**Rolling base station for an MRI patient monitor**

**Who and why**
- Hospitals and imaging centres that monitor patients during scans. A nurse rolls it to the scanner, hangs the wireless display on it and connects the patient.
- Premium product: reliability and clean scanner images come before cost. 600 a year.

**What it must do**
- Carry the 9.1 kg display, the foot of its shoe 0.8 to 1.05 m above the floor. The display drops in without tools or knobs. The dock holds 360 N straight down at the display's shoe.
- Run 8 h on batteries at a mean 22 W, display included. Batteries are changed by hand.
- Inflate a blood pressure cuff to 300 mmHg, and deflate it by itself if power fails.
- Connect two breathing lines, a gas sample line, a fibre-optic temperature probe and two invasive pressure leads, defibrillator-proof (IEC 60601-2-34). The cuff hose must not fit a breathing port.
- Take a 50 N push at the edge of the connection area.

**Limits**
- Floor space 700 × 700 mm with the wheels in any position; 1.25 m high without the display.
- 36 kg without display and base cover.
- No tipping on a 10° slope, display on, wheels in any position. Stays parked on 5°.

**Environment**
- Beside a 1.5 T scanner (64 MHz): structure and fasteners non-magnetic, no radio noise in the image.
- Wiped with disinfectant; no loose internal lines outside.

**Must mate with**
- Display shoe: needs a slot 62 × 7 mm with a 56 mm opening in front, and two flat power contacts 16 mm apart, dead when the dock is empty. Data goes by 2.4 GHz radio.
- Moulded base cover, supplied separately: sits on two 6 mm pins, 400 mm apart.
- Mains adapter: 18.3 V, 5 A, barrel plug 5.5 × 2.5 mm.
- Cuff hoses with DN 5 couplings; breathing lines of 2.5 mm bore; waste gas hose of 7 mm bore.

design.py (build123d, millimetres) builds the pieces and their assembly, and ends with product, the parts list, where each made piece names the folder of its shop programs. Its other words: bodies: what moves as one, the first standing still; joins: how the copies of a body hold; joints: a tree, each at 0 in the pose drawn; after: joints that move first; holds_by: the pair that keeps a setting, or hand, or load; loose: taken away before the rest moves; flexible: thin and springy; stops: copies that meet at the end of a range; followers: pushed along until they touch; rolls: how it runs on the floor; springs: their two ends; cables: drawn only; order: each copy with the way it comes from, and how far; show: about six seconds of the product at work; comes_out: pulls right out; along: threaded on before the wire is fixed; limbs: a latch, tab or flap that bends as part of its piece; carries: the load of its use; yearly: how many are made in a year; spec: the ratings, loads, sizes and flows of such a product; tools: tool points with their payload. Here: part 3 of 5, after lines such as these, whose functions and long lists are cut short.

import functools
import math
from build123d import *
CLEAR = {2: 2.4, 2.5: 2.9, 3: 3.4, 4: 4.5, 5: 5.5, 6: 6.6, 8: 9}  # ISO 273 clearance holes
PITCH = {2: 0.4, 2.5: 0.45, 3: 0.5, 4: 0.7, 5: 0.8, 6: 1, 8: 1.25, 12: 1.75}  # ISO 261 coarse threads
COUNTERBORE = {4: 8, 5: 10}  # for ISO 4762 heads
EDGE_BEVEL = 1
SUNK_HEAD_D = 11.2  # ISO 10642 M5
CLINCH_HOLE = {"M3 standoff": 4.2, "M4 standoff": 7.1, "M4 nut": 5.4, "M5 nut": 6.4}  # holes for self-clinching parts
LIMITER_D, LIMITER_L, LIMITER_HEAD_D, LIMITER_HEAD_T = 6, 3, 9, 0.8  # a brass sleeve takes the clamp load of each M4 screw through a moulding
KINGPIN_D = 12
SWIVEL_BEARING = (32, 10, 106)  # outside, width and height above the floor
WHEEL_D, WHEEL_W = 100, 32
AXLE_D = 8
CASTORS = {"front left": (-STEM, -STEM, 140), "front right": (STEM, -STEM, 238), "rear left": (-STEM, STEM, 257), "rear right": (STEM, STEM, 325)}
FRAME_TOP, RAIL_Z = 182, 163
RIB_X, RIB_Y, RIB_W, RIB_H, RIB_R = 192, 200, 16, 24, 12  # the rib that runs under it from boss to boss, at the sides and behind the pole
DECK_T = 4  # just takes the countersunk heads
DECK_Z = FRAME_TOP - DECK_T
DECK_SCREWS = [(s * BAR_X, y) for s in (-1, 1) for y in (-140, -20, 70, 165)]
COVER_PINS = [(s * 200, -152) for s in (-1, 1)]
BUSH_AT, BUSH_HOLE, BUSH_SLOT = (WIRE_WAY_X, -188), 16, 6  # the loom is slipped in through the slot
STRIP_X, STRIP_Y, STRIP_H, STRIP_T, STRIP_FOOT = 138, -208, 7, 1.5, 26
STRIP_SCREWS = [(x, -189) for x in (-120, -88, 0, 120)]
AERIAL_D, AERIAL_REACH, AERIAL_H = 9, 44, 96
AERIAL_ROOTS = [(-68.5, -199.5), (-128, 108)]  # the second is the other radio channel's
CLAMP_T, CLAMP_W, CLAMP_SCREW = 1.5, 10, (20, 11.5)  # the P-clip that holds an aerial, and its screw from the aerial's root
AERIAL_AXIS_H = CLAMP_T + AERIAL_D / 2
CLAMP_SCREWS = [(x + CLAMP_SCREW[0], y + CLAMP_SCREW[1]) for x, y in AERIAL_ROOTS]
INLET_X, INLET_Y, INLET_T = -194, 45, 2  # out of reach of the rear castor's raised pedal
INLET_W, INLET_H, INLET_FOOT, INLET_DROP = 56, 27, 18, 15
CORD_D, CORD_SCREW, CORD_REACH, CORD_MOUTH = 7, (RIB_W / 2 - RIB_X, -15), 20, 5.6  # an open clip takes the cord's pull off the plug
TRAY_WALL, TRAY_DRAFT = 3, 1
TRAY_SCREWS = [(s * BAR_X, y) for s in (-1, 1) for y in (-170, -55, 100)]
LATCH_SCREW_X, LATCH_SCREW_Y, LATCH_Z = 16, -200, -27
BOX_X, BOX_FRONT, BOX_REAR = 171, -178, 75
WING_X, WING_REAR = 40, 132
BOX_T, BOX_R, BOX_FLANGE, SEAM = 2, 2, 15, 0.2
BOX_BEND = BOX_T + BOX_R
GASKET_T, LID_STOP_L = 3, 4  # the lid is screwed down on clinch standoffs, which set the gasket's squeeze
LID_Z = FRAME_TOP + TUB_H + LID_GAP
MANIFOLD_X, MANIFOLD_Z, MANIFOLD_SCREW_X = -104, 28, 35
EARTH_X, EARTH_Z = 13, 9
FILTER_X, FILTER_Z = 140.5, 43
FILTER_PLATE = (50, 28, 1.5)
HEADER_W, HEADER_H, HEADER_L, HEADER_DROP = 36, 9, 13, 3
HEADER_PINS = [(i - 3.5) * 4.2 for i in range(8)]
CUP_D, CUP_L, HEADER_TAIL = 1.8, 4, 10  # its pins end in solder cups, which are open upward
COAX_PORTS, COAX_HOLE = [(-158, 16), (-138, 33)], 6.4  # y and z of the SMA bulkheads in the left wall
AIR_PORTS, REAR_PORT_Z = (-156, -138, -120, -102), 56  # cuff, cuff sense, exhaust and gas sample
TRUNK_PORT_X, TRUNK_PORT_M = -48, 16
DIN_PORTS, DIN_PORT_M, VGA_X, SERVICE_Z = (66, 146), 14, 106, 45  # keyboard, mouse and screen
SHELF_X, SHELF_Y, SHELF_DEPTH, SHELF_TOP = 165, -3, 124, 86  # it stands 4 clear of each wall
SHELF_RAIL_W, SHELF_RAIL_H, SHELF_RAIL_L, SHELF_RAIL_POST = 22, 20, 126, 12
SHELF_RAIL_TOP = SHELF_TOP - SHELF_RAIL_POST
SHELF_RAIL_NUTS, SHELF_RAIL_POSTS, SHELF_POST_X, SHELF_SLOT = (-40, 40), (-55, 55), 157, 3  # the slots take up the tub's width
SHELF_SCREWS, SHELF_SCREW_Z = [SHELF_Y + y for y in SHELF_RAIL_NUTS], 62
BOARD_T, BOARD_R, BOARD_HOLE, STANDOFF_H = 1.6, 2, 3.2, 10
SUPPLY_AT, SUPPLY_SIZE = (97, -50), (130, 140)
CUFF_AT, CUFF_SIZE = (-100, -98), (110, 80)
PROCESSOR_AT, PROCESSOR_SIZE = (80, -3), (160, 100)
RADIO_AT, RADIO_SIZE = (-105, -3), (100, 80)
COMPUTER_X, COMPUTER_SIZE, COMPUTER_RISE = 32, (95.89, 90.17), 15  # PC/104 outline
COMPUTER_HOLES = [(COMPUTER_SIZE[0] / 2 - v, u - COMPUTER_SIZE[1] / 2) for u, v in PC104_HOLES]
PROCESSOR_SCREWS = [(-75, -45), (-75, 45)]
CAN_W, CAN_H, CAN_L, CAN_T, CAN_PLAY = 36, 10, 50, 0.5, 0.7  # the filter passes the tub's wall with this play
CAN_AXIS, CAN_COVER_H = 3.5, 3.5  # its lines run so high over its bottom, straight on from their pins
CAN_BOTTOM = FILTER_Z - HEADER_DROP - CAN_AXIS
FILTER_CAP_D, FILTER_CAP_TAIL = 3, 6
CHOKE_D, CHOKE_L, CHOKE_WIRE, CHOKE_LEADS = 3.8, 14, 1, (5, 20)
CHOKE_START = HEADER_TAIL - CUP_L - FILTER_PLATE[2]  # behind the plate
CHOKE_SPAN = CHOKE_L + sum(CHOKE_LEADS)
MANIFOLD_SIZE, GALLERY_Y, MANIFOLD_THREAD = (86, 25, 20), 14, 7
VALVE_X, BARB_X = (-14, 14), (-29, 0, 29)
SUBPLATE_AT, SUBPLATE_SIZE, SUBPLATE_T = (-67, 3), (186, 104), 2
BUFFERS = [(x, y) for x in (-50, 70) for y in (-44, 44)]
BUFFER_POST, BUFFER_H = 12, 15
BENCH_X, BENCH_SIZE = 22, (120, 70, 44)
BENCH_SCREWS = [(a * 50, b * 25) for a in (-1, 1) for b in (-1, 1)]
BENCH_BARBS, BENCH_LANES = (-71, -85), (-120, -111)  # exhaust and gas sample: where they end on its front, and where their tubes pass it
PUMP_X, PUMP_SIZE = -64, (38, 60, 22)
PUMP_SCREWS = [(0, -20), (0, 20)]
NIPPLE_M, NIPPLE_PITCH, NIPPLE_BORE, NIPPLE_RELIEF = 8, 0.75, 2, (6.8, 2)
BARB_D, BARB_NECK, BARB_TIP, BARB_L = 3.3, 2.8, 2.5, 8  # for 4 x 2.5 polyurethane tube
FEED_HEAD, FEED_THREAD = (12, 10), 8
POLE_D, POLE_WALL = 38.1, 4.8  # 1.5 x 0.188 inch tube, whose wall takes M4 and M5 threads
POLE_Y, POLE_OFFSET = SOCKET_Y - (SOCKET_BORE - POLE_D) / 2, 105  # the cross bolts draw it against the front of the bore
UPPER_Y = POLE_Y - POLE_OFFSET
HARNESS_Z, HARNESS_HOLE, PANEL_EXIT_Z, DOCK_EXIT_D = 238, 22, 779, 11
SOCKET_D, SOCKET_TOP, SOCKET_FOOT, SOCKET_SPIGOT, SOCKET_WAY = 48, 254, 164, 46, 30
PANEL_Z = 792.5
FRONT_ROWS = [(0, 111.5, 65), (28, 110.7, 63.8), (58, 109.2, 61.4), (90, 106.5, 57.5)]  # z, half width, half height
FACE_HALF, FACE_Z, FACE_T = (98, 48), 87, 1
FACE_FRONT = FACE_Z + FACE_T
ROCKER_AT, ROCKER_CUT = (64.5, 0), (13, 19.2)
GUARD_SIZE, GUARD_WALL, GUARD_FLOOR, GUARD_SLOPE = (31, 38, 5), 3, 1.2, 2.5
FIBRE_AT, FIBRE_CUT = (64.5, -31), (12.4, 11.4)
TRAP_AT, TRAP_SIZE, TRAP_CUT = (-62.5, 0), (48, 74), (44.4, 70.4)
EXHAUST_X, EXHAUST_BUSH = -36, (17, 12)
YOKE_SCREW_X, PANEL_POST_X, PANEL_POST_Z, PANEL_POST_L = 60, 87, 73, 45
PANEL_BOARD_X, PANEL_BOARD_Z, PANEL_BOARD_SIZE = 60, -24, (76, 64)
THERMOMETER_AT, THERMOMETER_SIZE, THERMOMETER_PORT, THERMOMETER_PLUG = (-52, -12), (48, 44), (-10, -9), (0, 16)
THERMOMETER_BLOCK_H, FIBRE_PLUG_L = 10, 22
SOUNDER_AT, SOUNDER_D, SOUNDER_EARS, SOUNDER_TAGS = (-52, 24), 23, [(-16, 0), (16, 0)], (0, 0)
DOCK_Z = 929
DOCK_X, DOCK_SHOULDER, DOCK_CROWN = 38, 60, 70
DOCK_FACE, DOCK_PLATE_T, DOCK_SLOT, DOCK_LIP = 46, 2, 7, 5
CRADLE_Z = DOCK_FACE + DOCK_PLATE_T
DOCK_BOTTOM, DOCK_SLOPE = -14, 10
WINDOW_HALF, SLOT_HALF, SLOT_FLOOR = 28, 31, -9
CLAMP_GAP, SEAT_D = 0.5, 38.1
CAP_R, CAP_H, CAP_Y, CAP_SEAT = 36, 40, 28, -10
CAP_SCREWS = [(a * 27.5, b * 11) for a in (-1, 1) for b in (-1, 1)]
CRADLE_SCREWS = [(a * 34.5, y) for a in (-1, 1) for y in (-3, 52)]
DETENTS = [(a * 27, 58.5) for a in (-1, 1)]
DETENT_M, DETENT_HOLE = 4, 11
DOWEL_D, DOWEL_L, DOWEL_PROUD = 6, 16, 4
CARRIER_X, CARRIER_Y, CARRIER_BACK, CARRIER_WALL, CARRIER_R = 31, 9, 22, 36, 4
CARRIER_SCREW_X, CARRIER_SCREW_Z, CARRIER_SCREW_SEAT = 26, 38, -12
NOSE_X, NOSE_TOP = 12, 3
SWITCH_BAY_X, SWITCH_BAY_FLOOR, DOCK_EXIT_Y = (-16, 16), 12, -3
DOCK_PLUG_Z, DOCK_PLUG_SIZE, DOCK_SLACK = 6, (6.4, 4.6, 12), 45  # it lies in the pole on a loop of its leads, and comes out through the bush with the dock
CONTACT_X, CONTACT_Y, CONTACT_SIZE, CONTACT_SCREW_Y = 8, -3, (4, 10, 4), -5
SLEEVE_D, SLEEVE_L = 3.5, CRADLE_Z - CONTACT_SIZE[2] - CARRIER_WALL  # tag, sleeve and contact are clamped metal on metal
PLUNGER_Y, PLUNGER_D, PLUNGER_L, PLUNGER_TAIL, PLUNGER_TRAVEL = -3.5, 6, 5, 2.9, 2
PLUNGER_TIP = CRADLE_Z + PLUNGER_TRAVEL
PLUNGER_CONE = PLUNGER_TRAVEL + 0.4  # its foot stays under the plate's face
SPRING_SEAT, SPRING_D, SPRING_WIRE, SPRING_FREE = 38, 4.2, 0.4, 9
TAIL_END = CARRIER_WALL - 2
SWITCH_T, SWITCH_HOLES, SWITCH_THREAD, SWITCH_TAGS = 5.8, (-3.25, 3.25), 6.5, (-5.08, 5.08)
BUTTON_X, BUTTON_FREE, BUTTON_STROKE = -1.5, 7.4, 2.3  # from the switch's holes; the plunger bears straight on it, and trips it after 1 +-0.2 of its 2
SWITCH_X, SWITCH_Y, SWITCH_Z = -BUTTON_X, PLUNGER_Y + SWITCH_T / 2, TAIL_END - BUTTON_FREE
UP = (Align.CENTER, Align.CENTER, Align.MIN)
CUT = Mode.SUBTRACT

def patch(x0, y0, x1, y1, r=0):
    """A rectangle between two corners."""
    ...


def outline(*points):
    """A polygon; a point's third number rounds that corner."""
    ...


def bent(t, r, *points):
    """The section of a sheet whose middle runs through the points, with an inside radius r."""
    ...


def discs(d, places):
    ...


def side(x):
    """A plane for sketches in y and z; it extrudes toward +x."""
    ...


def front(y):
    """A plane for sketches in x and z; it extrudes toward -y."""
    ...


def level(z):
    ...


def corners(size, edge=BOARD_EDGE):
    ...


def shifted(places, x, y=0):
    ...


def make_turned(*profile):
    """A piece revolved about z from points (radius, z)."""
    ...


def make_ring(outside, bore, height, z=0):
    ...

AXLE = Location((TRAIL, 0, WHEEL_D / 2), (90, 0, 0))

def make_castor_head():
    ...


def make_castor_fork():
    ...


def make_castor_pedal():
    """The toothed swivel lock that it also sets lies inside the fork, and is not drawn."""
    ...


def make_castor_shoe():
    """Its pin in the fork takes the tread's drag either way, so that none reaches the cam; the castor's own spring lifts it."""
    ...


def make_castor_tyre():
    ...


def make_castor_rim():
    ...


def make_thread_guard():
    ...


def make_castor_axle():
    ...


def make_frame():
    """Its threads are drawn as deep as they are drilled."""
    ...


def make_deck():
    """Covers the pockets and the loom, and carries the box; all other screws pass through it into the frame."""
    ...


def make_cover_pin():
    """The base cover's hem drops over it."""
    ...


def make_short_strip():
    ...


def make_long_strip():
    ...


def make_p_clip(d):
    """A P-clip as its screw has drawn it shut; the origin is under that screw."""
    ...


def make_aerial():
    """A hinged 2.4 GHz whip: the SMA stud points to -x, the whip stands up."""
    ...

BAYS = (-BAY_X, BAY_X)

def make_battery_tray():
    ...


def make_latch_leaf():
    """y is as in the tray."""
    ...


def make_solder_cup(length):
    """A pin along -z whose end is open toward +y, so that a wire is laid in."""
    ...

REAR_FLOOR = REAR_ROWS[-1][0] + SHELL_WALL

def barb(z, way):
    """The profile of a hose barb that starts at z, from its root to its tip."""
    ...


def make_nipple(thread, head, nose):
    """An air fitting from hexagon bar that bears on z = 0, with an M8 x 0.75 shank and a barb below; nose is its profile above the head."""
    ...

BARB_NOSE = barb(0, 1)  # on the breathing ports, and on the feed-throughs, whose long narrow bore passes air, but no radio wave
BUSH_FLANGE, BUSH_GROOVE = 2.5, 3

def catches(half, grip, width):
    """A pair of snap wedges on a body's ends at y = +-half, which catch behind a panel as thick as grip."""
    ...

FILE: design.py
def make_fibre_socket():
    w, h = (v / 2 - 0.15 for v in FIBRE_CUT)
    with BuildPart() as socket:
        extrude(patch(-7.5, -7, 7.5, 7, 0.8), 2.5)
        extrude(patch(-w, -h, w, h), -16)
        add(catches(h, FACE_T, 5))
        extrude(level(2.5) * patch(-4, -2.5, 4, 2.5, 0.5), -9, mode=CUT)
        extrude(level(-6.5) * discs(2.5, [(0, 0)]), 5)
    return socket.part


def make_thermometer():
    (x, y), top = THERMOMETER_PORT, BOARD_T + THERMOMETER_BLOCK_H
    with BuildPart() as module:
        add(make_board(THERMOMETER_SIZE, corners(THERMOMETER_SIZE)))
        extrude(level(BOARD_T) * patch(x - 5, y - 5, x + 22, y + 14, 1), THERMOMETER_BLOCK_H)
        extrude(level(top) * discs(6.35, [THERMOMETER_PORT]), 7)
        extrude(level(BOARD_T) * patch(*shifted([THERMOMETER_PLUG], -6, -3)[0], *shifted([THERMOMETER_PLUG], 6, 3)[0]), 7)
    return module.part


def make_fibre_plug():
    with BuildPart() as plug:
        add(make_turned((0, 7), (2.5, 7), (2.5, 13), (1.6, FIBRE_PLUG_L), (0, FIBRE_PLUG_L)))
        add(make_hexagon(8, 7))
        extrude(discs(6.35, [(0, 0)]), 6, mode=CUT)
    return plug.part


TRAP_FLOOR, TRAP_HEAD_Y, TRAP_HEAD_D, TRAP_BOWL_D, TRAP_BOWL_Y, TRAP_CAP_H = -13, 14, 30, 23, -21, 9
TRAP_BEAD, TRAP_BEAD_Z = 0.6, 2  # the fingers' hold on the trap
TRAP_BOWL_Z = TRAP_FLOOR + TRAP_BOWL_D / 2 + 0.5


def make_trap_holder():
    w, h = (v / 2 - 0.2 for v in TRAP_CUT)
    with BuildPart() as holder:
        extrude(patch(-TRAP_SIZE[0] / 2, -TRAP_SIZE[1] / 2, TRAP_SIZE[0] / 2, TRAP_SIZE[1] / 2, 3), 1.5)
        extrude(patch(-w, -h, w, h, 1), TRAP_FLOOR - 2)
        add(catches(h, FACE_T, 16))
        extrude(level(TRAP_FLOOR) * patch(1.5 - w, 1.5 - h, w - 1.5, h - 1.5, 1.5), 16, mode=CUT)
        for s in (-1, 1):  # the fingers that hold the trap
            extrude(level(TRAP_FLOOR) * patch(s * TRAP_HEAD_D / 2, TRAP_HEAD_Y - 8, s * (TRAP_HEAD_D / 2 + 3), TRAP_HEAD_Y + 2, 1), 17)
            extrude(level(TRAP_BEAD_Z) * patch(s * (TRAP_HEAD_D / 2 - TRAP_BEAD), TRAP_HEAD_Y - 2, s * (TRAP_HEAD_D / 2 + 1), TRAP_HEAD_Y + 1), 1.5)
        extrude(level(TRAP_FLOOR) * patch(-3, TRAP_HEAD_Y + TRAP_HEAD_D / 2, 3, TRAP_HEAD_Y + TRAP_HEAD_D / 2 + 4), 14)
        with Locations((0, TRAP_HEAD_Y, TRAP_FLOOR - 2)):
            add(make_turned((0, 0), *barb(0, -1), (0, -BARB_L)))
        extrude(level(TRAP_FLOOR) * discs(NIPPLE_BORE, [(0, TRAP_HEAD_Y)]), -2 - BARB_L, mode=CUT)
    return holder.part


def make_water_trap():
    """A clear filter head with a Luer port (6% taper), over the bowl that catches the water."""
    with BuildPart() as trap:
        extrude(level(TRAP_FLOOR) * discs(TRAP_HEAD_D, [(0, TRAP_HEAD_Y)]), 25)
        fillet(trap.faces().sort_by(Axis.Z)[-1].edges(), 4)
        for s in (-1, 1):
            extrude(level(TRAP_BEAD_Z) * patch(s * (TRAP_HEAD_D / 2 - TRAP_BEAD - 0.1), TRAP_HEAD_Y - 5, s * TRAP_HEAD_D, TRAP_HEAD_Y + 5), 1.7, mode=CUT)
        extrude(front(TRAP_HEAD_Y - 6) * discs(TRAP_BOWL_D, [(0, TRAP_BOWL_Z)]), TRAP_HEAD_Y - 6 - TRAP_BOWL_Y)
        extrude(level(11) * discs(9, [(0, TRAP_HEAD_Y - 3)]), 9)
        extrude(level(11) * discs(6, [(9, TRAP_HEAD_Y - 4)]), 3)
        extrude(front(TRAP_HEAD_Y) * discs(TRAP_BOWL_D - 3, [(0, TRAP_BOWL_Z)]), TRAP_HEAD_Y - TRAP_BOWL_Y, mode=CUT)
        extrude(level(20) * discs(4.3, [(0, TRAP_HEAD_Y - 3)]), -14, taper=1.7, mode=CUT)
        extrude(level(TRAP_FLOOR) * discs(NIPPLE_BORE, [(0, TRAP_HEAD_Y)]), 8, mode=CUT)
    return trap.part


def make_trap_cap():
    with BuildPart() as cap:
        extrude(front(TRAP_BOWL_Y) * discs(TRAP_BOWL_D, [(0, TRAP_BOWL_Z)]), TRAP_CAP_H)
        fillet(cap.faces().sort_by(Axis.Y)[0].edges(), 4.5)
        extrude(front(TRAP_BOWL_Y) * discs(TRAP_BOWL_D - 3, [(0, TRAP_BOWL_Z)]), -4)
    return cap.part


# ---------------------------------------------------------------- display dock

def dock_outline(bottom, drop=0):
    with BuildSketch() as sketch:
        with BuildLine():
            Polyline((DOCK_X, DOCK_SHOULDER - drop), (DOCK_X, bottom), (-DOCK_X, bottom), (-DOCK_X, DOCK_SHOULDER - drop))
            ThreePointArc((-DOCK_X, DOCK_SHOULDER - drop), (0, DOCK_CROWN - drop), (DOCK_X, DOCK_SHOULDER - drop))
        make_face()
        fillet(sketch.vertices().group_by(Axis.Y)[-1], 3)
    return sketch.sketch


def dock_underside(z):
    return DOCK_BOTTOM - (DOCK_FACE - z) * math.tan(math.radians(DOCK_SLOPE))


DOWEL_SEAT = SEAT_D / 2 - DOWEL_PROUD + DOWEL_L
CAP_THREAD, CRADLE_THREAD = 14, 10
DOCK_LOW = math.floor(dock_underside(0))
CARRIER_SCREWS = [(s * CARRIER_SCREW_X, CARRIER_SCREW_Z) for s in (-1, 1)]


def dock_pockets():
    """For the contact carrier, and behind it for the switch and its wires."""
    return patch(-CARRIER_X - 0.2, -CARRIER_Y, CARRIER_X + 0.2, CARRIER_Y + 0.4, CARRIER_R + 0.2), patch(SWITCH_BAY_X[0], -CARRIER_Y, SWITCH_BAY_X[1], NOSE_TOP, CARRIER_R + 0.2)

def make_dock_body():
    low, (carrier, bay) = DOCK_LOW, dock_pockets()
    with BuildPart() as body:
        extrude(level(CLAMP_GAP) * dock_outline(low), DOCK_FACE - CLAMP_GAP)
        extrude(side(0) * outline((dock_underside(0), 0), (DOCK_BOTTOM, DOCK_FACE), (low - 1, DOCK_FACE), (low - 1, 0)), DOCK_X, both=True, mode=CUT)
        extrude(front(0) * discs(SEAT_D, [(0, 0)]), DOCK_CROWN + 1, both=True, mode=CUT)  # seat for 38.1 mm tube
        extrude(level(CARRIER_BACK) * carrier, DOCK_FACE, mode=CUT)
        extrude(level(SWITCH_BAY_FLOOR) * bay, DOCK_FACE, mode=CUT)
        extrude(discs(CLEAR[3], CRADLE_SCREWS), DOCK_FACE, mode=CUT)
        extrude(level(CLAMP_GAP) * discs(5, shifted(CAP_SCREWS, 0, CAP_Y)), CAP_THREAD, mode=CUT)
        extrude(discs(DOWEL_D, [(0, CAP_Y)]), DOWEL_SEAT + 1, mode=CUT)
        extrude(level(DOCK_FACE) * discs(DETENT_M, DETENTS), -DETENT_HOLE, mode=CUT)
        extrude(front(0) * discs(CLEAR[4], CARRIER_SCREWS), -low, mode=CUT)
        extrude(front(CARRIER_SCREW_SEAT) * discs(COUNTERBORE[4], CARRIER_SCREWS), -low, mode=CUT)
    return body.part


def cap_section():
    with BuildSketch() as section:
        Circle(CAP_R)
        Circle(SEAT_D / 2, mode=CUT)
        add(patch(-CAP_R, -CLAMP_GAP, CAP_R, CAP_R), mode=CUT)
    return front(0) * section.sketch


def cap_notches():
    """Seats for the screws' heads, open to the sides."""
    with BuildSketch() as notches:
        with Locations(*[(x + math.copysign(8, x), y) for x, y in CAP_SCREWS]):
            SlotCenterToCenter(16, COUNTERBORE[5])
    return notches.sketch


def make_dock_cap():
    """The collar's rear half; four screws draw it across the gap."""
    with BuildPart() as cap:
        extrude(cap_section(), CAP_H / 2, both=True)
        extrude(discs(CLEAR[5], CAP_SCREWS), -CAP_R, mode=CUT)
        extrude(level(CAP_SEAT) * cap_notches(), -CAP_R, mode=CUT)
    return cap.part


def make_dock_plate():
    """The display's shoe slides on it."""
    with BuildPart() as plate:
        extrude(dock_outline(DOCK_BOTTOM, 2), DOCK_PLATE_T)
        extrude(patch(-NOSE_X - 0.3, -CARRIER_Y - 0.3, NOSE_X + 0.3, NOSE_TOP + 0.3, 1), DOCK_PLATE_T, mode=CUT)
        extrude(discs(CLEAR[3], CRADLE_SCREWS), DOCK_PLATE_T, mode=CUT)
        extrude(discs(CLEAR[DETENT_M], DETENTS), DOCK_PLATE_T, mode=CUT)
    return plate.part


CRADLE_TOP = DOCK_SHOULDER - 1


def cradle_opening(half, floor, lead):
    """Open at the top, with a lead-in."""
    right = [(half, floor, 4), (half, CRADLE_TOP - 2 * lead), (half + lead, CRADLE_TOP), (half + lead, CRADLE_TOP + 10)]
    return outline(*right, *[(-p[0], *p[1:]) for p in reversed(right)])


def cradle_sketches():
    """Its outline, the window between the lips, and the slot behind them."""
    return patch(-DOCK_X, DOCK_BOTTOM, DOCK_X, CRADLE_TOP, 2), cradle_opening(WINDOW_HALF, 0, 1), cradle_opening(SLOT_HALF, SLOT_FLOOR, 1.5)


def make_dock_cradle():
    """The shoe drops in behind the lips and rests on the ledge."""
    depth, (rim, window, slot) = DOCK_SLOT + DOCK_LIP, cradle_sketches()
    with BuildPart() as cradle:
        extrude(rim, depth)
        chamfer(cradle.faces().sort_by(Axis.Z)[-1].edges(), EDGE_BEVEL)
        extrude(window, depth, mode=CUT)
        extrude(slot, DOCK_SLOT, mode=CUT)
        extrude(discs(3, CRADLE_SCREWS), CRADLE_THREAD, mode=CUT)
    return cradle.part


CONTACTS = [(s * CONTACT_X, CONTACT_Y) for s in (-1, 1)]
CONTACT_SCREWS = [(s * CONTACT_X, CONTACT_SCREW_Y) for s in (-1, 1)]
PLUNGER_BORES = [(PLUNGER_D + 0.2, CRADLE_Z - PLUNGER_L), (SPRING_D + 0.4, SPRING_SEAT), (PLUNGER_TAIL + 0.2, CARRIER_WALL)]  # diameter and floor
SWITCH_SCREWS = [(SWITCH_X + x, SWITCH_Z) for x in SWITCH_HOLES]


def carrier_sketches():
    """Its outline, its nose, the switch's bay and the contacts' seats."""
    with BuildSketch() as seats:
        with Locations(*CONTACTS):
            SlotOverall(CONTACT_SIZE[1] + 0.3, CONTACT_SIZE[0] + 0.3, rotation=90)
    return (patch(-CARRIER_X, -CARRIER_Y, CARRIER_X, CARRIER_Y, CARRIER_R + 0.5), patch(-NOSE_X, -CARRIER_Y, NOSE_X, NOSE_TOP, 1),
            patch(SWITCH_BAY_X[0], -2 * CARRIER_Y, SWITCH_BAY_X[1], SWITCH_Y, 3.2), seats.sketch)


def make_contact_carrier():
    """Insulates the contacts, and guides the plunger; its origin is the dock's. Only its nose shows."""
    rim, nose, bay, seats = carrier_sketches()
    with BuildPart() as carrier:
        extrude(level(CARRIER_BACK) * rim, DOCK_FACE - CARRIER_BACK)
        extrude(level(DOCK_FACE) * nose, DOCK_PLATE_T)
        extrude(level(CARRIER_BACK) * bay, CARRIER_WALL - CARRIER_BACK, mode=CUT)
        extrude(level(CRADLE_Z) * seats, -CONTACT_SIZE[2], mode=CUT)
        extrude(level(CARRIER_WALL) * discs(SLEEVE_D + 0.1, CONTACT_SCREWS), DOCK_FACE, mode=CUT)
        for d, floor in PLUNGER_BORES:
            extrude(level(floor) * discs(d, [(0, PLUNGER_Y)]), DOCK_FACE, mode=CUT)
        extrude(front(0) * discs(4, CARRIER_SCREWS), CARRIER_Y, both=True, mode=CUT)
        extrude(front(SWITCH_Y) * discs(2, SWITCH_SCREWS), -SWITCH_THREAD, mode=CUT)
    return carrier.part


def make_dock_contact():
    w, h, t = CONTACT_SIZE
    with BuildPart() as contact:
        with BuildSketch():
            SlotOverall(h, w, rotation=90)
            add(discs(2, [(0, CONTACT_SCREW_Y - CONTACT_Y)]), mode=CUT)
        extrude(amount=t)
    return contact.part


CLIP_GROOVE, CLIP_D, CLIP_T = 1.9, 4.5, 0.5  # DIN 6799


def make_dock_plunger():
    """z = 0 is its tip. The shoe rides over its cone and pushes it in."""
    r, tail, clip, end = PLUNGER_D / 2, PLUNGER_TAIL / 2, CARRIER_WALL - PLUNGER_TIP, TAIL_END - PLUNGER_TIP
    return make_turned((0, end), (tail, end), (tail, clip - CLIP_T), (CLIP_GROOVE / 2, clip - CLIP_T), (CLIP_GROOVE / 2, clip + 0.05), (tail, clip + 0.05), (tail, -PLUNGER_L),
                       (r, -PLUNGER_L), (r, -PLUNGER_CONE), (0.6, 0), (0, 0))


def make_dock_socket():
    """The harness's half of the dock's in-line connector; z = 0 is its mouth."""
    w, d, h = DOCK_PLUG_SIZE
    with BuildPart() as socket:
        extrude(patch(-w / 2, -d / 2, w / 2, d / 2, 0.5), -h)
        extrude(patch(0.7 - w / 2, 0.7 - d / 2, w / 2 - 0.7, d / 2 - 0.7), -7, mode=CUT)
        extrude(front(0) * patch(-1.3, -5, 1.3, -1.9), d, both=True, mode=CUT)
    return socket.part


def make_dock_plug():
    """Its origin is the socket's."""
    w, d, h = DOCK_PLUG_SIZE
    y = d / 2 - 0.75
    with BuildPart() as plug:
        extrude(patch(-w / 2, -d / 2, w / 2, d / 2, 0.5), h / 2)
        extrude(patch(0.75 - w / 2, -y, w / 2 - 0.75, y), -6.8)
        for s in (-1, 1):
            extrude(side(0) * outline((s * y, -4.5), (s * (y + 0.4), -2.4), (s * (y + 0.4), -2), (s * y, -2)), 1, both=True)
    return plug.part


# ---------------------------------------------------------------- inside the box

def make_board(size, holes):
    with BuildPart() as board:
        extrude(patch(-size[0] / 2, -size[1] / 2, size[0] / 2, size[1] / 2, BOARD_R), BOARD_T)
        extrude(discs(BOARD_HOLE, holes), BOARD_T, mode=CUT)
    return board.part


PROCESSOR_HOLES = PROCESSOR_SCREWS + shifted(COMPUTER_HOLES, COMPUTER_X)
SHELF_POSTS = shifted(corners(RADIO_SIZE), *RADIO_AT) + shifted(PROCESSOR_HOLES, *PROCESSOR_AT)
FLOOR_POSTS = shifted(corners(SUPPLY_SIZE), *SUPPLY_AT) + shifted(corners(CUFF_SIZE), *CUFF_AT)


SHELF_SLOTS = [(s * SHELF_POST_X, SHELF_Y + y) for s in (-1, 1) for y in SHELF_RAIL_POSTS]


def make_shelf():
    """A flat plate on the posts of two rails; its x and y are the tub's."""
    with BuildPart() as shelf:
        with BuildSketch():
            add(patch(-SHELF_X, SHELF_Y - SHELF_DEPTH / 2, SHELF_X, SHELF_Y + SHELF_DEPTH / 2, 4))
            add(discs(CLINCH_HOLE["M3 standoff"], SHELF_POSTS), mode=CUT)
            with Locations(*SHELF_SLOTS):
                SlotCenterToCenter(SHELF_SLOT, CLEAR[4], mode=CUT)
        extrude(amount=BOX_T)
    return shelf.part


def make_shelf_rail():
    """An angle on a side wall of the tub; x = 0 bears on the wall, and z = 0 is its top."""
    t = BOX_T
    with BuildPart() as rail:
        extrude(front(0) * bent(t, BOX_R, (-t / 2, -SHELF_RAIL_H), (-t / 2, -t / 2), (-SHELF_RAIL_W, -t / 2)), SHELF_RAIL_L / 2, both=True)
        extrude(side(0) * discs(CLINCH_HOLE["M4 nut"], [(y, SHELF_SCREW_Z - SHELF_RAIL_TOP) for y in SHELF_RAIL_NUTS]), -t, mode=CUT)
        extrude(discs(CLINCH_HOLE["M4 standoff"], [(SHELF_POST_X + t - BOX_X, y) for y in SHELF_RAIL_POSTS]), -t, mode=CUT)
    return rail.part


def make_subplate():
    """Carries the gas bench and the cuff pump on four rubber mounts."""
    w, d = SUBPLATE_SIZE
    with BuildPart() as plate:
        extrude(patch(-w / 2, -d / 2, w / 2, d / 2, 5), SUBPLATE_T)
        extrude(discs(CLEAR[4], BUFFERS), SUBPLATE_T, mode=CUT)
        extrude(discs(CLEAR[3], shifted(BENCH_SCREWS, BENCH_X) + shifted(PUMP_SCREWS, PUMP_X)), SUBPLATE_T, mode=CUT)
    return plate.part


def make_filter_can():
    """The chamber between the header and the row of feed-through capacitors: a trough, soldered on the back of the plate at y = 0, and open above while the chokes are laid in."""
    t, w = CAN_T, CAN_W / 2
    with BuildPart() as can:
        extrude(front(CAN_L - 3 * t) * bent(t, t, (t / 2 - w, CAN_H), (t / 2 - w, t / 2), (w - t / 2, t / 2), (w - t / 2, CAN_H)), CAN_L - 3 * t)
        extrude(side(0) * bent(t, t, (0, t / 2), (CAN_L - t / 2, t / 2), (CAN_L - t / 2, CAN_H)), w - 3 * t, both=True)
        for s in (-1, 1):  # the walls run on to close the corners
            extrude(level(2 * t) * patch(s * (w - t), 0, s * w, CAN_L), CAN_H - 2 * t)
        extrude(level(2 * t) * patch(t + SEAM - w, CAN_L - t, w - t - SEAM, CAN_L), CAN_H - 2 * t)
        extrude(front(CAN_L) * discs(FILTER_CAP_D + 0.1, [(x, CAN_AXIS) for x in HEADER_PINS]), t, mode=CUT)
    return can.part


def make_filter_cover():
    """Nests between the can's walls, and is soldered in once the lines are tested; z = 0 is its top."""
    t = CAN_T
    x = CAN_W / 2 - t - 0.05 - t / 2
    with BuildPart() as cover:
        extrude(front(CAN_L - t - 0.1) * bent(t, t, (-x, -CAN_COVER_H), (-x, -t / 2), (x, -t / 2), (x, -CAN_COVER_H)), CAN_L - t - 0.2)
    return cover.part


def make_filter_capacitor():
    """Its flange is soldered on the outside of the can's end at z = 0; its pin has a cup inside, toward -z."""
    r = FILTER_CAP_D / 2
    with BuildPart() as capacitor:
        add(make_turned((0, FILTER_CAP_TAIL), (0.6, FILTER_CAP_TAIL), (0.6, 2), (1, 2), (1, 0.8), (r + 0.4, 0.8), (r + 0.4, 0), (r, 0), (r, -4), (0, -4)))
        add(make_solder_cup(CAN_L - CHOKE_START - CHOKE_SPAN + CUP_L))
    return capacitor.part


def make_choke():
    """An air-cored coil with a short and a long lead; every other one lies end for end, so that no two coils are side by side. The origin is half way along."""
    r, wire, end = CHOKE_D / 2, CHOKE_WIRE / 2, CHOKE_SPAN / 2
    top = end - CHOKE_LEADS[0]
    turns = [p for k in range(CHOKE_L // 2) for p in ((r - 0.3, top - 2 * k), (r, top - 2 * k - 1))]
    return make_turned((0, end), (wire, end), (wire, top), *turns, (r - 0.3, top - CHOKE_L), (wire, top - CHOKE_L), (wire, -end), (0, -end))


MANIFOLD_PORTS = sorted(VALVE_X + BARB_X)


def make_manifold():
    """Joins pump, cuff, sensor and the two dump valves. y = 0 bears on the tub's front wall."""
    w, d, h = MANIFOLD_SIZE
    with BuildPart() as block:
        Box(w, d, h, align=(Align.CENTER, Align.MIN, Align.CENTER))
        extrude(side(0) * discs(4.2, [(GALLERY_Y, 0)]), w, both=True, mode=CUT)
        for s in (-1, 1):
            extrude(side(s * w / 2) * discs(5, [(GALLERY_Y, 0)]), -s * MANIFOLD_THREAD, mode=CUT)
        extrude(discs(4.2, [(x, GALLERY_Y) for x in MANIFOLD_PORTS]), h, mode=CUT)
        extrude(level(h / 2) * discs(5, [(x, GALLERY_Y) for x in MANIFOLD_PORTS]), -MANIFOLD_THREAD, mode=CUT)
        extrude(front(0) * discs(3, [(s * MANIFOLD_SCREW_X, 0) for s in (-1, 1)]), -MANIFOLD_THREAD - 1, mode=CUT)
    return block.part


VALVE_H, HOSE_TAIL_H = 28, 4 + BARB_L


def make_valve():
    """Vents the gallery into the box until it is powered."""
    return make_turned((1, -5), (2.5, -5), (2.5, 0), (7.5, 0), (7.5, 6), (6.5, 6), (6.5, 8), (7.5, 8), (7.5, VALVE_H, 1), (0, VALVE_H), (0, 4), (1, 4))


def make_hose_tail():
    with BuildPart() as tail:
        add(make_turned((0, -5), (2.5, -5), (2.5, 0), (2.5, 4), *barb(4, 1), (0, HOSE_TAIL_H)))
        add(make_hexagon(8, 4))
        Cylinder(NIPPLE_BORE / 2, 40, mode=CUT)
    return tail.part


def make_barb():
    return make_turned((NIPPLE_BORE / 2, 0), *barb(0, 1), (NIPPLE_BORE / 2, BARB_L))


SUBPLATE_Z = FRAME_TOP + BUFFER_POST + BUFFER_H
BENCH_AT = Vector(SUBPLATE_AT[0] + BENCH_X, SUBPLATE_AT[1], SUBPLATE_Z + SUBPLATE_T)
PUMP_AT = Vector(SUBPLATE_AT[0] + PUMP_X, SUBPLATE_AT[1], SUBPLATE_Z + SUBPLATE_T)


def make_gas_bench():
    """An infrared gas analyser with its sample pump. Its barbs face away from the feed-throughs, so that the tubes reach them in loops and leave the rubber mounts free."""
    w, d, h = BENCH_SIZE
    with BuildPart() as bench:
        extrude(patch(-w / 2, -d / 2, w / 2, d / 2, 3), h - 10)
        extrude(level(h - 10) * patch(4 - w / 2, 4 - d / 2, 8, d / 2 - 4, 3), 10)
        extrude(front(d / 2 - 6) * discs(24, [(32, h - 12)]), d - 12)
        extrude(side(w / 2) * patch(-24, 18, 14, 30), 5)
        with Locations(*[Location((x - BENCH_AT.X, -d / 2, FRAME_TOP + REAR_PORT_Z - BENCH_AT.Z), (90, 0, 0)) for x in BENCH_BARBS]):
            add(make_barb())
        extrude(discs(3, BENCH_SCREWS), 6, mode=CUT)
    return bench.part


def make_cuff_pump():
    """A piezoelectric pump in its shielding case."""
    w, d, h = PUMP_SIZE
    with BuildPart() as pump:
        extrude(patch(-w / 2, -d / 2, w / 2, d / 2, 4), h)
        fillet(pump.faces().sort_by(Axis.Z)[-1].edges(), 2)
        with Locations(Location((-8, -d / 2, h / 2), (90, 0, 0))):
            add(make_barb())
        extrude(front(-d / 2) * patch(4, h / 2 - 3, 12, h / 2 + 3), 4)
        extrude(discs(3, PUMP_SCREWS), 6, mode=CUT)
    return pump.part


def make_buffer_rubber():
    return make_turned((0, 1.5), (7.5, 1.5), (6.8, BUFFER_H / 2, 20), (7.5, BUFFER_H - 1.5), (3.5, BUFFER_H - 1.5), (3.5, BUFFER_H - 5.5), (0, BUFFER_H - 5.5))


def make_buffer_stud():
    return make_turned((0, -10), (2, -10), (2, 0), (7.5, 0), (7.5, 1.5), (0, 1.5))


def make_buffer_nut():
    return make_turned((0, BUFFER_H - 5.5), (3.5, BUFFER_H - 5.5), (3.5, BUFFER_H - 1.5), (7.5, BUFFER_H - 1.5), (7.5, BUFFER_H), (2, BUFFER_H), (2, BUFFER_H - 4.8), (0, BUFFER_H - 4.8))


def make_computer():
    """A PC/104 single-board computer, with its chips and headers."""
    w, d = COMPUTER_SIZE
    with BuildPart() as computer:
        add(make_board(COMPUTER_SIZE, COMPUTER_HOLES))
        for box, h in (((-14, -18, 18, 14), 3), ((-36, -34, -20, -8), 1.5), ((32.5, -36, 38, 36), 9), ((-45, -12, -40, 12), 6), ((-37, d / 2 - 7, 37, d / 2 - 2), 6), ((-32, 2 - d / 2, 28, 7 - d / 2), 6)):
            extrude(level(BOARD_T) * patch(*box), h)
    return computer.part


def make_computer_sink():
    with BuildPart() as sink:
        extrude(level(BOARD_T + 3) * patch(-18, -22, 22, 18), 10)
        for k in range(7):
            extrude(level(BOARD_T + 5) * patch(-16 + 5.4 * k, -22, -12.4 + 5.4 * k, 18), 8, mode=CUT)
    return sink.part


def make_coax_socket():
    """An SMA bulkhead: its flange bears on the wall's inside at z = 0."""
    with BuildPart() as socket:
        add(make_turned((0, -6), (2, -6), (2, -2), (3.17, -2), (3.17, 11), (0, 11)))
        with Locations((0, 0, -2)):
            add(make_hexagon(8, 2))
    return socket.part


def make_coax_elbow():
    """Screws on the bulkhead from z = 0; the cable leaves along +y."""
    with BuildPart() as elbow:
        add(make_hexagon(8, 7))
        extrude(level(7) * patch(-3.5, -3.5, 3.5, 3.5, 1), 7)
        extrude(front(15) * discs(5.5, [(0, 10.5)]), 12)
        extrude(discs(6.34, [(0, 0)]), 5.5, mode=CUT)
    return elbow.part


def make_coax_plug():
    with BuildPart() as plug:
        add(make_hexagon(8, 7))
        extrude(level(7) * discs(4.5, [(0, 0)]), 2)
        extrude(discs(6.35, [(0, 0)]), 6, mode=CUT)
    return plug.part


def make_round_socket(thread, flange, collar, mouth, behind):
    """A panel socket whose flange bears on z = 0, with an open mouth."""
    r = thread / 2
    neck = [(flange / 2, 2), (r, 2), (r, collar)] if collar > 2 else [(flange / 2, 1.5), (flange / 2 - 0.5, 2)]
    return make_turned((0, -behind), (r, -behind), (r, 0), (flange / 2, 0), *neck, (mouth / 2, collar), (mouth / 2, collar - 9), (0, collar - 9))


def make_trunk_plug():
    r = TRUNK_PORT_M / 2
    return make_turned((r, 3), (10, 3), (10, 16), (9, 17), (9, 30), (7.5, 34), (0, 34), (0, 12), (r, 12))


def make_screen_socket():
    """A DE-15 socket: its flange bears on the wall's inside at z = 0."""
    with BuildPart() as socket:
        extrude(patch(-15.4, -6.3, 15.4, 6.3, 1), -1)
        extrude(outline((-8.3, 4, 2), (-7, -4, 2), (7, -4, 2), (8.3, 4, 2)), 6)
        extrude(patch(-9.5, -5.3, 9.5, 5.3, 2), -10)
        extrude(discs(5, [(-12.5, 0), (12.5, 0)]), -5)
        extrude(discs(3, [(-12.5, 0), (12.5, 0)]), -5, mode=CUT)
    return socket.part


def make_wire_bush():
    """It is slit, and closes round the leads."""
    r = BUSH_HOLE / 2 - 0.05
    with BuildPart() as bush:
        add(make_turned((6.5, 1.5), (r + 1, 1.5, 0.7), (r + 1, 0), (r, 0), (r, -DECK_T), (r + 0.5, -DECK_T), (r - 0.4, -DECK_T - 2), (6.5, -DECK_T - 2)))
        extrude(patch(-0.5, 0, 0.5, BUSH_HOLE), 2 * DECK_T, both=True, mode=CUT)
    return bush.part


def make_lug(hole, ring, t, reach):
    """A solder tag, with its tail toward +x."""
    with BuildPart() as lug:
        extrude(discs(ring, [(0, 0)]), t)
        extrude(patch(0, -ring / 4, reach, ring / 4), t)
        extrude(discs(hole, [(0, 0)]), t, mode=CUT)
    return lug.part


# ---------------------------------------------------------------- standard parts, all in A4 stainless steel or brass

PAN_HEADS = {2: (4, 1.6), 2.5: (5, 2.1), 2.9: (5.5, 2.4), 3: (5.6, 2.4), 4: (8, 3.1), 5: (9.5, 3.7)}  # ISO 7045 and ISO 7049
CAP_HEADS = {3: (5.5, 2.5), 4: (7, 3), 5: (8.5, 4), 6: (10, 5), 8: (13, 6)}  # ISO 4762: head and key


def make_hexagon(across, height, bore=0):
    with BuildPart() as hexagon:
        with BuildSketch():
            RegularPolygon(across / 2, 6, major_radius=False)
            if bore:
                Circle(bore / 2, mode=CUT)
        extrude(amount=height)
    return hexagon.part


def shank(d, length):
    return [(0, -length), (0.38 * d, -length), (d / 2, 0.12 * d - length)]


@functools.cache
def make_pan_screw(d, length):
    head, high = PAN_HEADS[d]
    with BuildPart() as screw:
        add(make_turned(*shank(d, length), (d / 2, 0), (head / 2, 0), (head / 2, 0.45 * high), (0.29 * head, high), (0, high)))
        for a, b in ((0.25, 0.06), (0.06, 0.25)):
            extrude(level(high) * patch(-a * head, -b * head, a * head, b * head), -0.6 * high, mode=CUT)
    return screw.part


def make_keyed(profile, key, top, depth):
    """A turned screw with a hexagon socket."""
    with BuildPart() as screw:
        add(make_turned(*profile))
        with Locations((0, 0, top - depth)):
            add(make_hexagon(key, depth), mode=CUT)
    return screw.part


@functools.cache
def make_cap_screw(d, length):
    head, key = CAP_HEADS[d]
    return make_keyed([*shank(d, length), (d / 2, 0), (head / 2, 0), (head / 2, 0.9 * d), (0.45 * head, d), (0, d)], key, d, 0.55 * d)


def make_countersunk_screw(length):
    return make_keyed([*shank(5, length), (2.5, 2.5 - SUNK_HEAD_D / 2), (SUNK_HEAD_D / 2, 0), (0, 0)], 3, 0, 2.2)


def make_set_screw(length):
    return make_keyed([*shank(5, length), (2.5, 0), (0, 0)], 2.5, 0, 2)


def make_post(d, across, length, stud, depth):
    """A hexagon standoff: with a stud below, or tapped at both ends."""
    r, pitch, corner, bevel = d / 2, PITCH[d], 0.59 * across, 0.08 * across
    neck = r - 0.65 * pitch
    foot = [(0, -stud), (r - 0.6 * pitch, -stud), (r, 0.6 * pitch - stud), (r, -1.5 * pitch), (neck, -1.5 * pitch), (neck, 0)] if stud else [(0, depth), (r, depth), (r, 0)]
    with BuildPart() as post:
        add(make_turned(*foot, (corner - bevel, 0), (corner, bevel), (corner, length - bevel), (corner - bevel, length), (r, length), (r, length - depth), (0, length - depth)))
        with BuildSketch():
            RegularPolygon(across / 2, 6, major_radius=False, rotation=30)
        extrude(amount=length + stud, both=True, mode=Mode.INTERSECT)
    return post.part


def make_clinch_nut(d):
    r, body = CLINCH_HOLE[f"M{d} nut"] / 2, {4: 7.9, 5: 8.7}[d] / 2
    return make_turned((d / 2, -0.9), (r, -0.9), (r, 0), (body, 0), (body, 2), (d / 2, 2))


def make_limiter():
    """Knurled, and pressed into its hole; z = 0 is under its head."""
    bore, r, head = CLEAR[4] / 2, LIMITER_D / 2, LIMITER_HEAD_D / 2
    return make_turned((bore, -LIMITER_L), (r - 0.2, -LIMITER_L), (r, 0.4 - LIMITER_L), (r, 0), (head, 0), (head, LIMITER_HEAD_T), (bore, LIMITER_HEAD_T))


def make_lock_nut():
    """ISO 10511 M3."""
    with BuildPart() as nut:
        add(make_hexagon(5.5, 2.4, 3))
        add(make_turned((1.5, 2.4), (2.6, 2.4), (2.2, 4), (1.5, 4)))
    return nut.part


def make_dowel():
    r = DOWEL_D / 2
    return make_turned((0, 0), (r - 0.6, 0), (r, 0.6), (r, DOWEL_L - 0.6), (r - 0.6, DOWEL_L), (0, DOWEL_L))


def make_e_clip(groove, outside, t):
    with BuildPart() as clip:
        add(make_ring(outside, groove, t))
        extrude(outline((0, -0.4 * groove), (outside, -0.6 * groove), (outside, 0.6 * groove), (0, 0.4 * groove)), t, mode=CUT)
    return clip.part


def make_detent():
    return make_turned((0, -9), (DETENT_M / 2, -9), (DETENT_M / 2, 0), (1.15, 0), (0.8, 0.55), (0, 0.8))


# ---------------------------------------------------------------- switches, to their data sheets

ROCKER_SWITCH_L = 21  # rim length, in front of the panel
ROCKER_SWITCH_W = 15  # rim width
ROCKER_SWITCH_RIM = 2  # rim thickness
ROCKER_SWITCH_CUT_L = 19.2  # cut-out length
ROCKER_SWITCH_CUT_W = 13  # cut-out width
ROCKER_SWITCH_PANEL_MIN = 0.8  # thinnest panel
ROCKER_SWITCH_PANEL_MAX = 2.5  # thickest panel
ROCKER_SWITCH_DEPTH = 12.5  # body depth behind the panel's front, without the tabs
ROCKER_SWITCH_TILT = 10  # tilt of the rocker to either side
ROCKER_SWITCH_TAB_W = 4.8  # width of the push-on tabs
ROCKER_SWITCH_TAB_L = 7.5  # length of the tabs
ROCKER_SWITCH_TABS = [[-7, 0], [0, 0], [7, 0]]  # tabs' places, x and y: off, common and on


def make_rocker_switch_housing():
    with BuildPart() as housing:
        with Locations((0, 0, ROCKER_SWITCH_RIM / 2)):
            Box(ROCKER_SWITCH_L, ROCKER_SWITCH_W, ROCKER_SWITCH_RIM)
        fillet(housing.edges().filter_by(Axis.Z), 1)
        chamfer(housing.faces().sort_by(Axis.Z)[-1].edges(), 0.5)
        with Locations((0, 0, -ROCKER_SWITCH_DEPTH / 2)):
            Box(ROCKER_SWITCH_CUT_L - 0.3, ROCKER_SWITCH_CUT_W - 0.3, ROCKER_SWITCH_DEPTH)
        with BuildSketch(Plane.XZ):  # snap wedges at both ends; their slopes take every panel thickness
            end = ROCKER_SWITCH_CUT_L / 2 - 0.2
            Polygon((end, -ROCKER_SWITCH_PANEL_MIN), (end + 0.75, -ROCKER_SWITCH_PANEL_MAX - 0.4), (end, -ROCKER_SWITCH_DEPTH * 0.65), align=None)
            mirror(about=Plane.YZ)
        extrude(amount=ROCKER_SWITCH_CUT_W * 0.22, both=True)
        with Locations((0, 0, -2.5 - ROCKER_SWITCH_L / 10)):  # well for the rocker
            Box(ROCKER_SWITCH_CUT_L - 2.3, ROCKER_SWITCH_CUT_W - 1.7, ROCKER_SWITCH_L, align=(Align.CENTER, Align.CENTER, Align.MIN), mode=Mode.SUBTRACT)
        with Locations(Location((0, 0, ROCKER_SWITCH_RIM / 2), (90, 0, 0))):
            Cylinder(0.65, ROCKER_SWITCH_CUT_W - 0.8, mode=Mode.SUBTRACT)  # the rocker's pivots snap in here
        with Locations(*[(x, y, -ROCKER_SWITCH_DEPTH - ROCKER_SWITCH_TAB_L / 2) for x, y in ROCKER_SWITCH_TABS]):
            Box(0.8, ROCKER_SWITCH_TAB_W, ROCKER_SWITCH_TAB_L)
        with Locations(*[Location((x, y, -ROCKER_SWITCH_DEPTH - ROCKER_SWITCH_TAB_L * 0.6), (0, 90, 0)) for x, y in ROCKER_SWITCH_TABS]):
            Cylinder(ROCKER_SWITCH_TAB_W / 7, 2, mode=Mode.SUBTRACT)
    return housing.part


def make_rocker_switch_rocker():
    r, slope = ROCKER_SWITCH_CUT_L / 2 - 1.3, math.tan(math.radians(ROCKER_SWITCH_TILT))
    top = ROCKER_SWITCH_RIM / 2 + 0.3  # height of the V's bottom above the pivot
    with BuildPart() as level:
        with BuildSketch(Plane.XZ):
            Circle(r)
            Polygon((0, top), (r, top + r * slope), (r, -2), (-r, -2), (-r, top + r * slope), align=None, mode=Mode.INTERSECT)
        extrude(amount=ROCKER_SWITCH_CUT_W / 2 - 1, both=True)
        with Locations(Location((0, 0, 0), (90, 0, 0))):
            Cylinder(0.6, ROCKER_SWITCH_CUT_W - 0.9)
        with BuildSketch(Plane(Location((0.55 * r, 0, top + 0.55 * r * slope), (0, -ROCKER_SWITCH_TILT, 0)))):
            Rectangle(r * 0.4, 0.6)  # I: on
        extrude(amount=-0.2, mode=Mode.SUBTRACT)
        with BuildSketch(Plane(Location((-0.55 * r, 0, top + 0.55 * r * slope), (0, ROCKER_SWITCH_TILT, 0)))):
            Circle(r * 0.2)  # O: off
            Circle(r * 0.2 - 0.5, mode=Mode.SUBTRACT)
        extrude(amount=-0.2, mode=Mode.SUBTRACT)
    with BuildPart() as rocker:
        with Locations(Location((0, 0, ROCKER_SWITCH_RIM / 2), (0, -ROCKER_SWITCH_TILT, 0))):
            add(level.part)
    return rocker.part


SUB_MICROSWITCH_L = 12.8  # case length
SUB_MICROSWITCH_H = 6.5  # case height
SUB_MICROSWITCH_BELOW = 1.5  # mounting holes above the case's foot
SUB_MICROSWITCH_HOLE = 2.05  # mounting hole, for M2
SUB_MICROSWITCH_PD = 1.7  # button diameter
SUB_MICROSWITCH_COLLAR = (2.3, 0.6)  # diameter and height of the collar that stops the button at both ends
SUB_MICROSWITCH_FOOT = 3.6  # the free button's foot above the mounting holes
SUB_MICROSWITCH_TERM_W = 1.6  # terminal width
SUB_MICROSWITCH_TERM_L = 2.5  # terminal length
SUB_MICROSWITCH_TERM_T = 0.5  # terminal thickness
BUTTON = Location((BUTTON_X, SUB_MICROSWITCH_FOOT, SWITCH_T / 2), (-90, 0, 0))


def make_sub_microswitch_case():
    top, (collar, high) = SUB_MICROSWITCH_H - SUB_MICROSWITCH_BELOW, SUB_MICROSWITCH_COLLAR
    with BuildPart() as case:
        extrude(patch(-SUB_MICROSWITCH_L / 2, -SUB_MICROSWITCH_BELOW, SUB_MICROSWITCH_L / 2, top), SWITCH_T)
        chamfer(case.edges().filter_by(Axis.Z), 0.4)
        extrude(discs(SUB_MICROSWITCH_HOLE, [(x, 0) for x in SWITCH_HOLES]), SWITCH_T, mode=CUT)
        with Locations(BUTTON):  # the button's guide
            Cylinder(SUB_MICROSWITCH_PD / 2 + 0.05, top, align=UP, mode=CUT)
            with Locations((0, 0, -BUTTON_STROKE)):
                Cylinder(collar / 2 + 0.05, BUTTON_STROKE + high, align=UP, mode=CUT)
        with BuildSketch(level(SWITCH_T - 1.2)):
            with Locations((0, top - SUB_MICROSWITCH_H / 2)):
                Rectangle(SUB_MICROSWITCH_L, SUB_MICROSWITCH_H)
                Rectangle(SUB_MICROSWITCH_L - 0.4, SUB_MICROSWITCH_H - 0.4, mode=CUT)
        extrude(amount=0.15, mode=CUT)  # joint of case and cover
    return case.part


def make_sub_microswitch_button():
    """Drawn free; z = 0 is its foot."""
    r, (collar, high), tip = SUB_MICROSWITCH_PD / 2, SUB_MICROSWITCH_COLLAR, BUTTON_FREE - SUB_MICROSWITCH_FOOT
    return make_turned((0, 0), (collar / 2, 0), (collar / 2, high), (r, high), (r, tip, 0.4), (0, tip))


def make_sub_microswitch_terminals():
    with BuildPart() as tabs:
        with Locations(*[(x, -SUB_MICROSWITCH_BELOW - SUB_MICROSWITCH_TERM_L / 2, SWITCH_T / 2) for x in SWITCH_TAGS]):
            Box(SUB_MICROSWITCH_TERM_T, SUB_MICROSWITCH_TERM_L, SUB_MICROSWITCH_TERM_W)
    return tabs.part


# ---------------------------------------------------------------- where things stand

def stand(x, y, z, way=(0, 0, 1)):
    """A place whose z points that way."""
    return Pos(x, y, z) * {(0, 0, 1): Rot(0, 0, 0), (0, 0, -1): Rot(180, 0, 0), (0, -1, 0): Rot(90, 0, 0), (0, 1, 0): Rot(-90, 0, 0), (1, 0, 0): Rot(0, 90, 0), (-1, 0, 0): Rot(0, -90, 0)}[way]


def at(place, *point):
    """A point of that place, in the cart's frame."""
    return (place * Pos(*point)).position


ABOVE, BELOW, FORE, AFT, RIGHT, LEFT = (0, 0, 1), (0, 0, -1), (0, -1, 0), (0, 1, 0), (1, 0, 0), (-1, 0, 0)
FLIP = Rot(180, 0, 0)
CASTOR_PLACES = [Pos(x, y, 0) * Rot(0, 0, heading) for x, y, heading in CASTORS.values()]
TRAY = Pos(0, 0, RAIL_Z)
TUB = Pos(0, 0, FRAME_TOP)
PANEL = stand(0, UPPER_Y, PANEL_Z, FORE)
DOCK = stand(0, UPPER_Y, DOCK_Z, FORE)

FILTER = stand(FILTER_X, BOX_FRONT, FRAME_TOP + FILTER_Z, FORE)
HEADER = FILTER * Pos(0, -HEADER_DROP, FILTER_PLATE[2])
CAN = TUB * Pos(FILTER_X, BOX_FRONT, CAN_BOTTOM)
MANIFOLD = TUB * Pos(MANIFOLD_X, BOX_FRONT + BOX_T, MANIFOLD_Z)
MANIFOLD_TOP = MANIFOLD * Pos(0, GALLERY_Y, MANIFOLD_SIZE[2] / 2)
EARTH = stand(EARTH_X, BOX_FRONT, FRAME_TOP + EARTH_Z, FORE)
WASHER_T = 0.8
AERIALS = [Pos(x, y, FRAME_TOP + AERIAL_AXIS_H) for x, y in AERIAL_ROOTS]
AERIAL_PLUGS = [place * stand(-1.5, 0, 0, LEFT) * Rot(0, 0, 30) for place in AERIALS]
COAX_PLACES = [TUB * stand(BOX_T - BOX_X, y, z, LEFT) for y, z in COAX_PORTS]
AIR_PLACES = [TUB * stand(x, BOX_REAR, REAR_PORT_Z, AFT) for x in AIR_PORTS]
TRUNK = TUB * stand(TRUNK_PORT_X, BOX_REAR, REAR_PORT_Z, AFT)
DIN_PLACES = [TUB * stand(x, WING_REAR, SERVICE_Z, AFT) for x in DIN_PORTS]
SCREEN = TUB * stand(VGA_X, WING_REAR - BOX_T, SERVICE_Z, AFT) * Rot(0, 0, 180)
SUBPLATE = Pos(*SUBPLATE_AT, SUBPLATE_Z)
FLOOR_BOARD_Z, SHELF_BOARD_Z = FRAME_TOP + STANDOFF_H, FRAME_TOP + SHELF_TOP - BOX_T + STANDOFF_H
SUPPLY, CUFF = Pos(*SUPPLY_AT, FLOOR_BOARD_Z), Pos(*CUFF_AT, FLOOR_BOARD_Z)
PROCESSOR, RADIO = Pos(*PROCESSOR_AT, SHELF_BOARD_Z), Pos(*RADIO_AT, SHELF_BOARD_Z)
COMPUTER = PROCESSOR * Pos(COMPUTER_X, 0, BOARD_T + COMPUTER_RISE)
PANEL_BOARD = PANEL * Pos(PANEL_BOARD_X, 0, PANEL_BOARD_Z)
EXHAUST = PANEL * stand(EXHAUST_X, -FRONT_ROWS[0][2] - BUSH_FLANGE - 0.05, 0, FORE)
ROCKER = PANEL * Pos(*ROCKER_AT, FACE_FRONT + GUARD_FLOOR) * Rot(0, 0, 90)
TRAP = PANEL * Pos(*TRAP_AT, FACE_FRONT)
SWITCH = DOCK * Pos(SWITCH_X, SWITCH_Y, SWITCH_Z) * Rot(90, 0, 0)
DOCK_PLUG = DOCK * Pos(0, DOCK_EXIT_Y, DOCK_PLUG_Z)
THERMOMETER = PANEL * Pos(*THERMOMETER_AT, PANEL_BOARD_Z)
FIBRE_PLUG = THERMOMETER * Pos(*THERMOMETER_PORT, BOARD_T + THERMOMETER_BLOCK_H + 1)
HARNESS_BUSHES = [(stand(0, POLE_Y, HARNESS_Z, LEFT) * Rot(0, 0, -90), SOCKET_D), (stand(0, UPPER_Y, PANEL_EXIT_Z, FORE), POLE_D)]
INLET = TRAY * Pos(INLET_X, INLET_Y, -RIB_H)
JACK = INLET * stand(0, 0, -INLET_DROP, LEFT)
CORD_CLIP = TRAY * Pos(*CORD_SCREW, -RIB_H) * Rot(0, 0, 90) * FLIP
SPEAKER, SOUNDER = PANEL * Pos(0, 0, REAR_FLOOR), PANEL * Pos(*SOUNDER_AT, REAR_FLOOR)
WALL_X = BOX_X - BOX_T
SEAMS = [(-1, BOX_FRONT + BOX_T, 1), (1, BOX_FRONT + BOX_T, 1), (-1, BOX_REAR - BOX_T, -1), (1, WING_REAR - BOX_T, -1)]  # the side, the next wall, and the way from it
LID_FLANGE_Z = LID_Z + BOX_T


def seam_places(seams, foot, height):
    return [Location(Plane(origin=(s * WALL_X, y, foot + (BOX_BEND if s * way > 0 else height - BOX_BEND)), x_dir=(0, 0, s * way), z_dir=(-s, 0, 0))) for s, y, way in seams]


if __name__ == "__main__":
    head, tyre, rim, guard, axle = make_castor_head(), make_castor_tyre(), make_castor_rim(), make_thread_guard(), make_castor_axle()
    brake_fork, pedal = make_castor_fork(), make_castor_pedal()
    feed_through, air_nut = make_nipple(FEED_THREAD, FEED_HEAD, BARB_NOSE), make_hexagon(10, 2, NIPPLE_M)
    deck_screw, panel_post, capacitor, choke = make_countersunk_screw(16), make_post(4, 7, PANEL_POST_L, 8, 8), make_filter_capacitor(), make_choke()
    lid_stop = make_ring(CLINCH_HOLE["M3 standoff"], 3, LID_STOP_L)
    assembly = Compound(children=[
        TRAY * make_frame(),  # Frame-1
        *[Pos(x, y, FRAME_TOP) * make_cover_pin() for x, y in COVER_PINS],  # Cover pin
        Pos(0, 0, DECK_Z) * make_deck(),  # Deck-1
        *[Pos(x, y, FRAME_TOP) * deck_screw for x, y in DECK_SCREWS],  # Deck screw
        Pos(*BUSH_AT, FRAME_TOP) * make_wire_bush(),  # Wire bush-1
        Pos(0, STRIP_Y, FRAME_TOP) * make_short_strip(),  # Short strip-1
        Pos(0, STRIP_Y, FRAME_TOP) * make_long_strip(),  # Long strip-1
        *[Pos(x, y, FRAME_TOP + STRIP_T) * make_pan_screw(4, 12) for x, y in STRIP_SCREWS],  # Strip screw
        *[Pos(x, y, FRAME_TOP) * make_p_clip(AERIAL_D) for x, y in CLAMP_SCREWS],  # Aerial clip
        *[Pos(x, y, FRAME_TOP + 2 * CLAMP_T) * make_pan_screw(4, 20) for x, y in CLAMP_SCREWS],  # Clip screw
        *[place * make_aerial() for place in AERIALS],  # Aerial
        *[place * make_coax_plug() for place in AERIAL_PLUGS],  # Aerial plug

        *[place * head for place in CASTOR_PLACES],  # Castor head
        *[place * Pos(0, 0, SWIVEL_BEARING[2]) * make_ring(SWIVEL_BEARING[0], KINGPIN_D, SWIVEL_BEARING[1]) for place in CASTOR_PLACES],  # Swivel bearing
        *[place * brake_fork for place in CASTOR_PLACES],  # Brake fork
        *[place * pedal for place in CASTOR_PLACES],  # Brake pedal
        *[place * make_castor_shoe() for place in CASTOR_PLACES],  # Brake shoe
        *[place * AXLE * axle for place in CASTOR_PLACES],  # Wheel axle
        *[place * AXLE * rim for place in CASTOR_PLACES],  # Wheel rim
        *[place * AXLE * tyre for place in CASTOR_PLACES],  # Tyre
        *[place * AXLE * Rot(a, 0, 0) * Pos(0, 0, WHEEL_W / 2 - 9) * make_ring(22, AXLE_D + 0.06, 7) for place in CASTOR_PLACES for a in (0, 180)],  # Wheel bearing
        *[place * AXLE * Rot(a, 0, 0) * guard for place in CASTOR_PLACES for a in (0, 180)],  # Thread guard

        TRAY * make_battery_tray(),  # Battery tray-1
        *[TRAY * stand(x, y, -TRAY_WALL, BELOW) * make_limiter() for x, y in TRAY_SCREWS],  # Tray limiter
        *[TRAY * stand(x, y, -TRAY_WALL - LIMITER_HEAD_T, BELOW) * make_pan_screw(4, 12) for x, y in TRAY_SCREWS],  # Tray screw
        *[TRAY * Pos(x, 0, LATCH_Z) * make_latch_leaf() for x in BAYS],  # Latch leaf
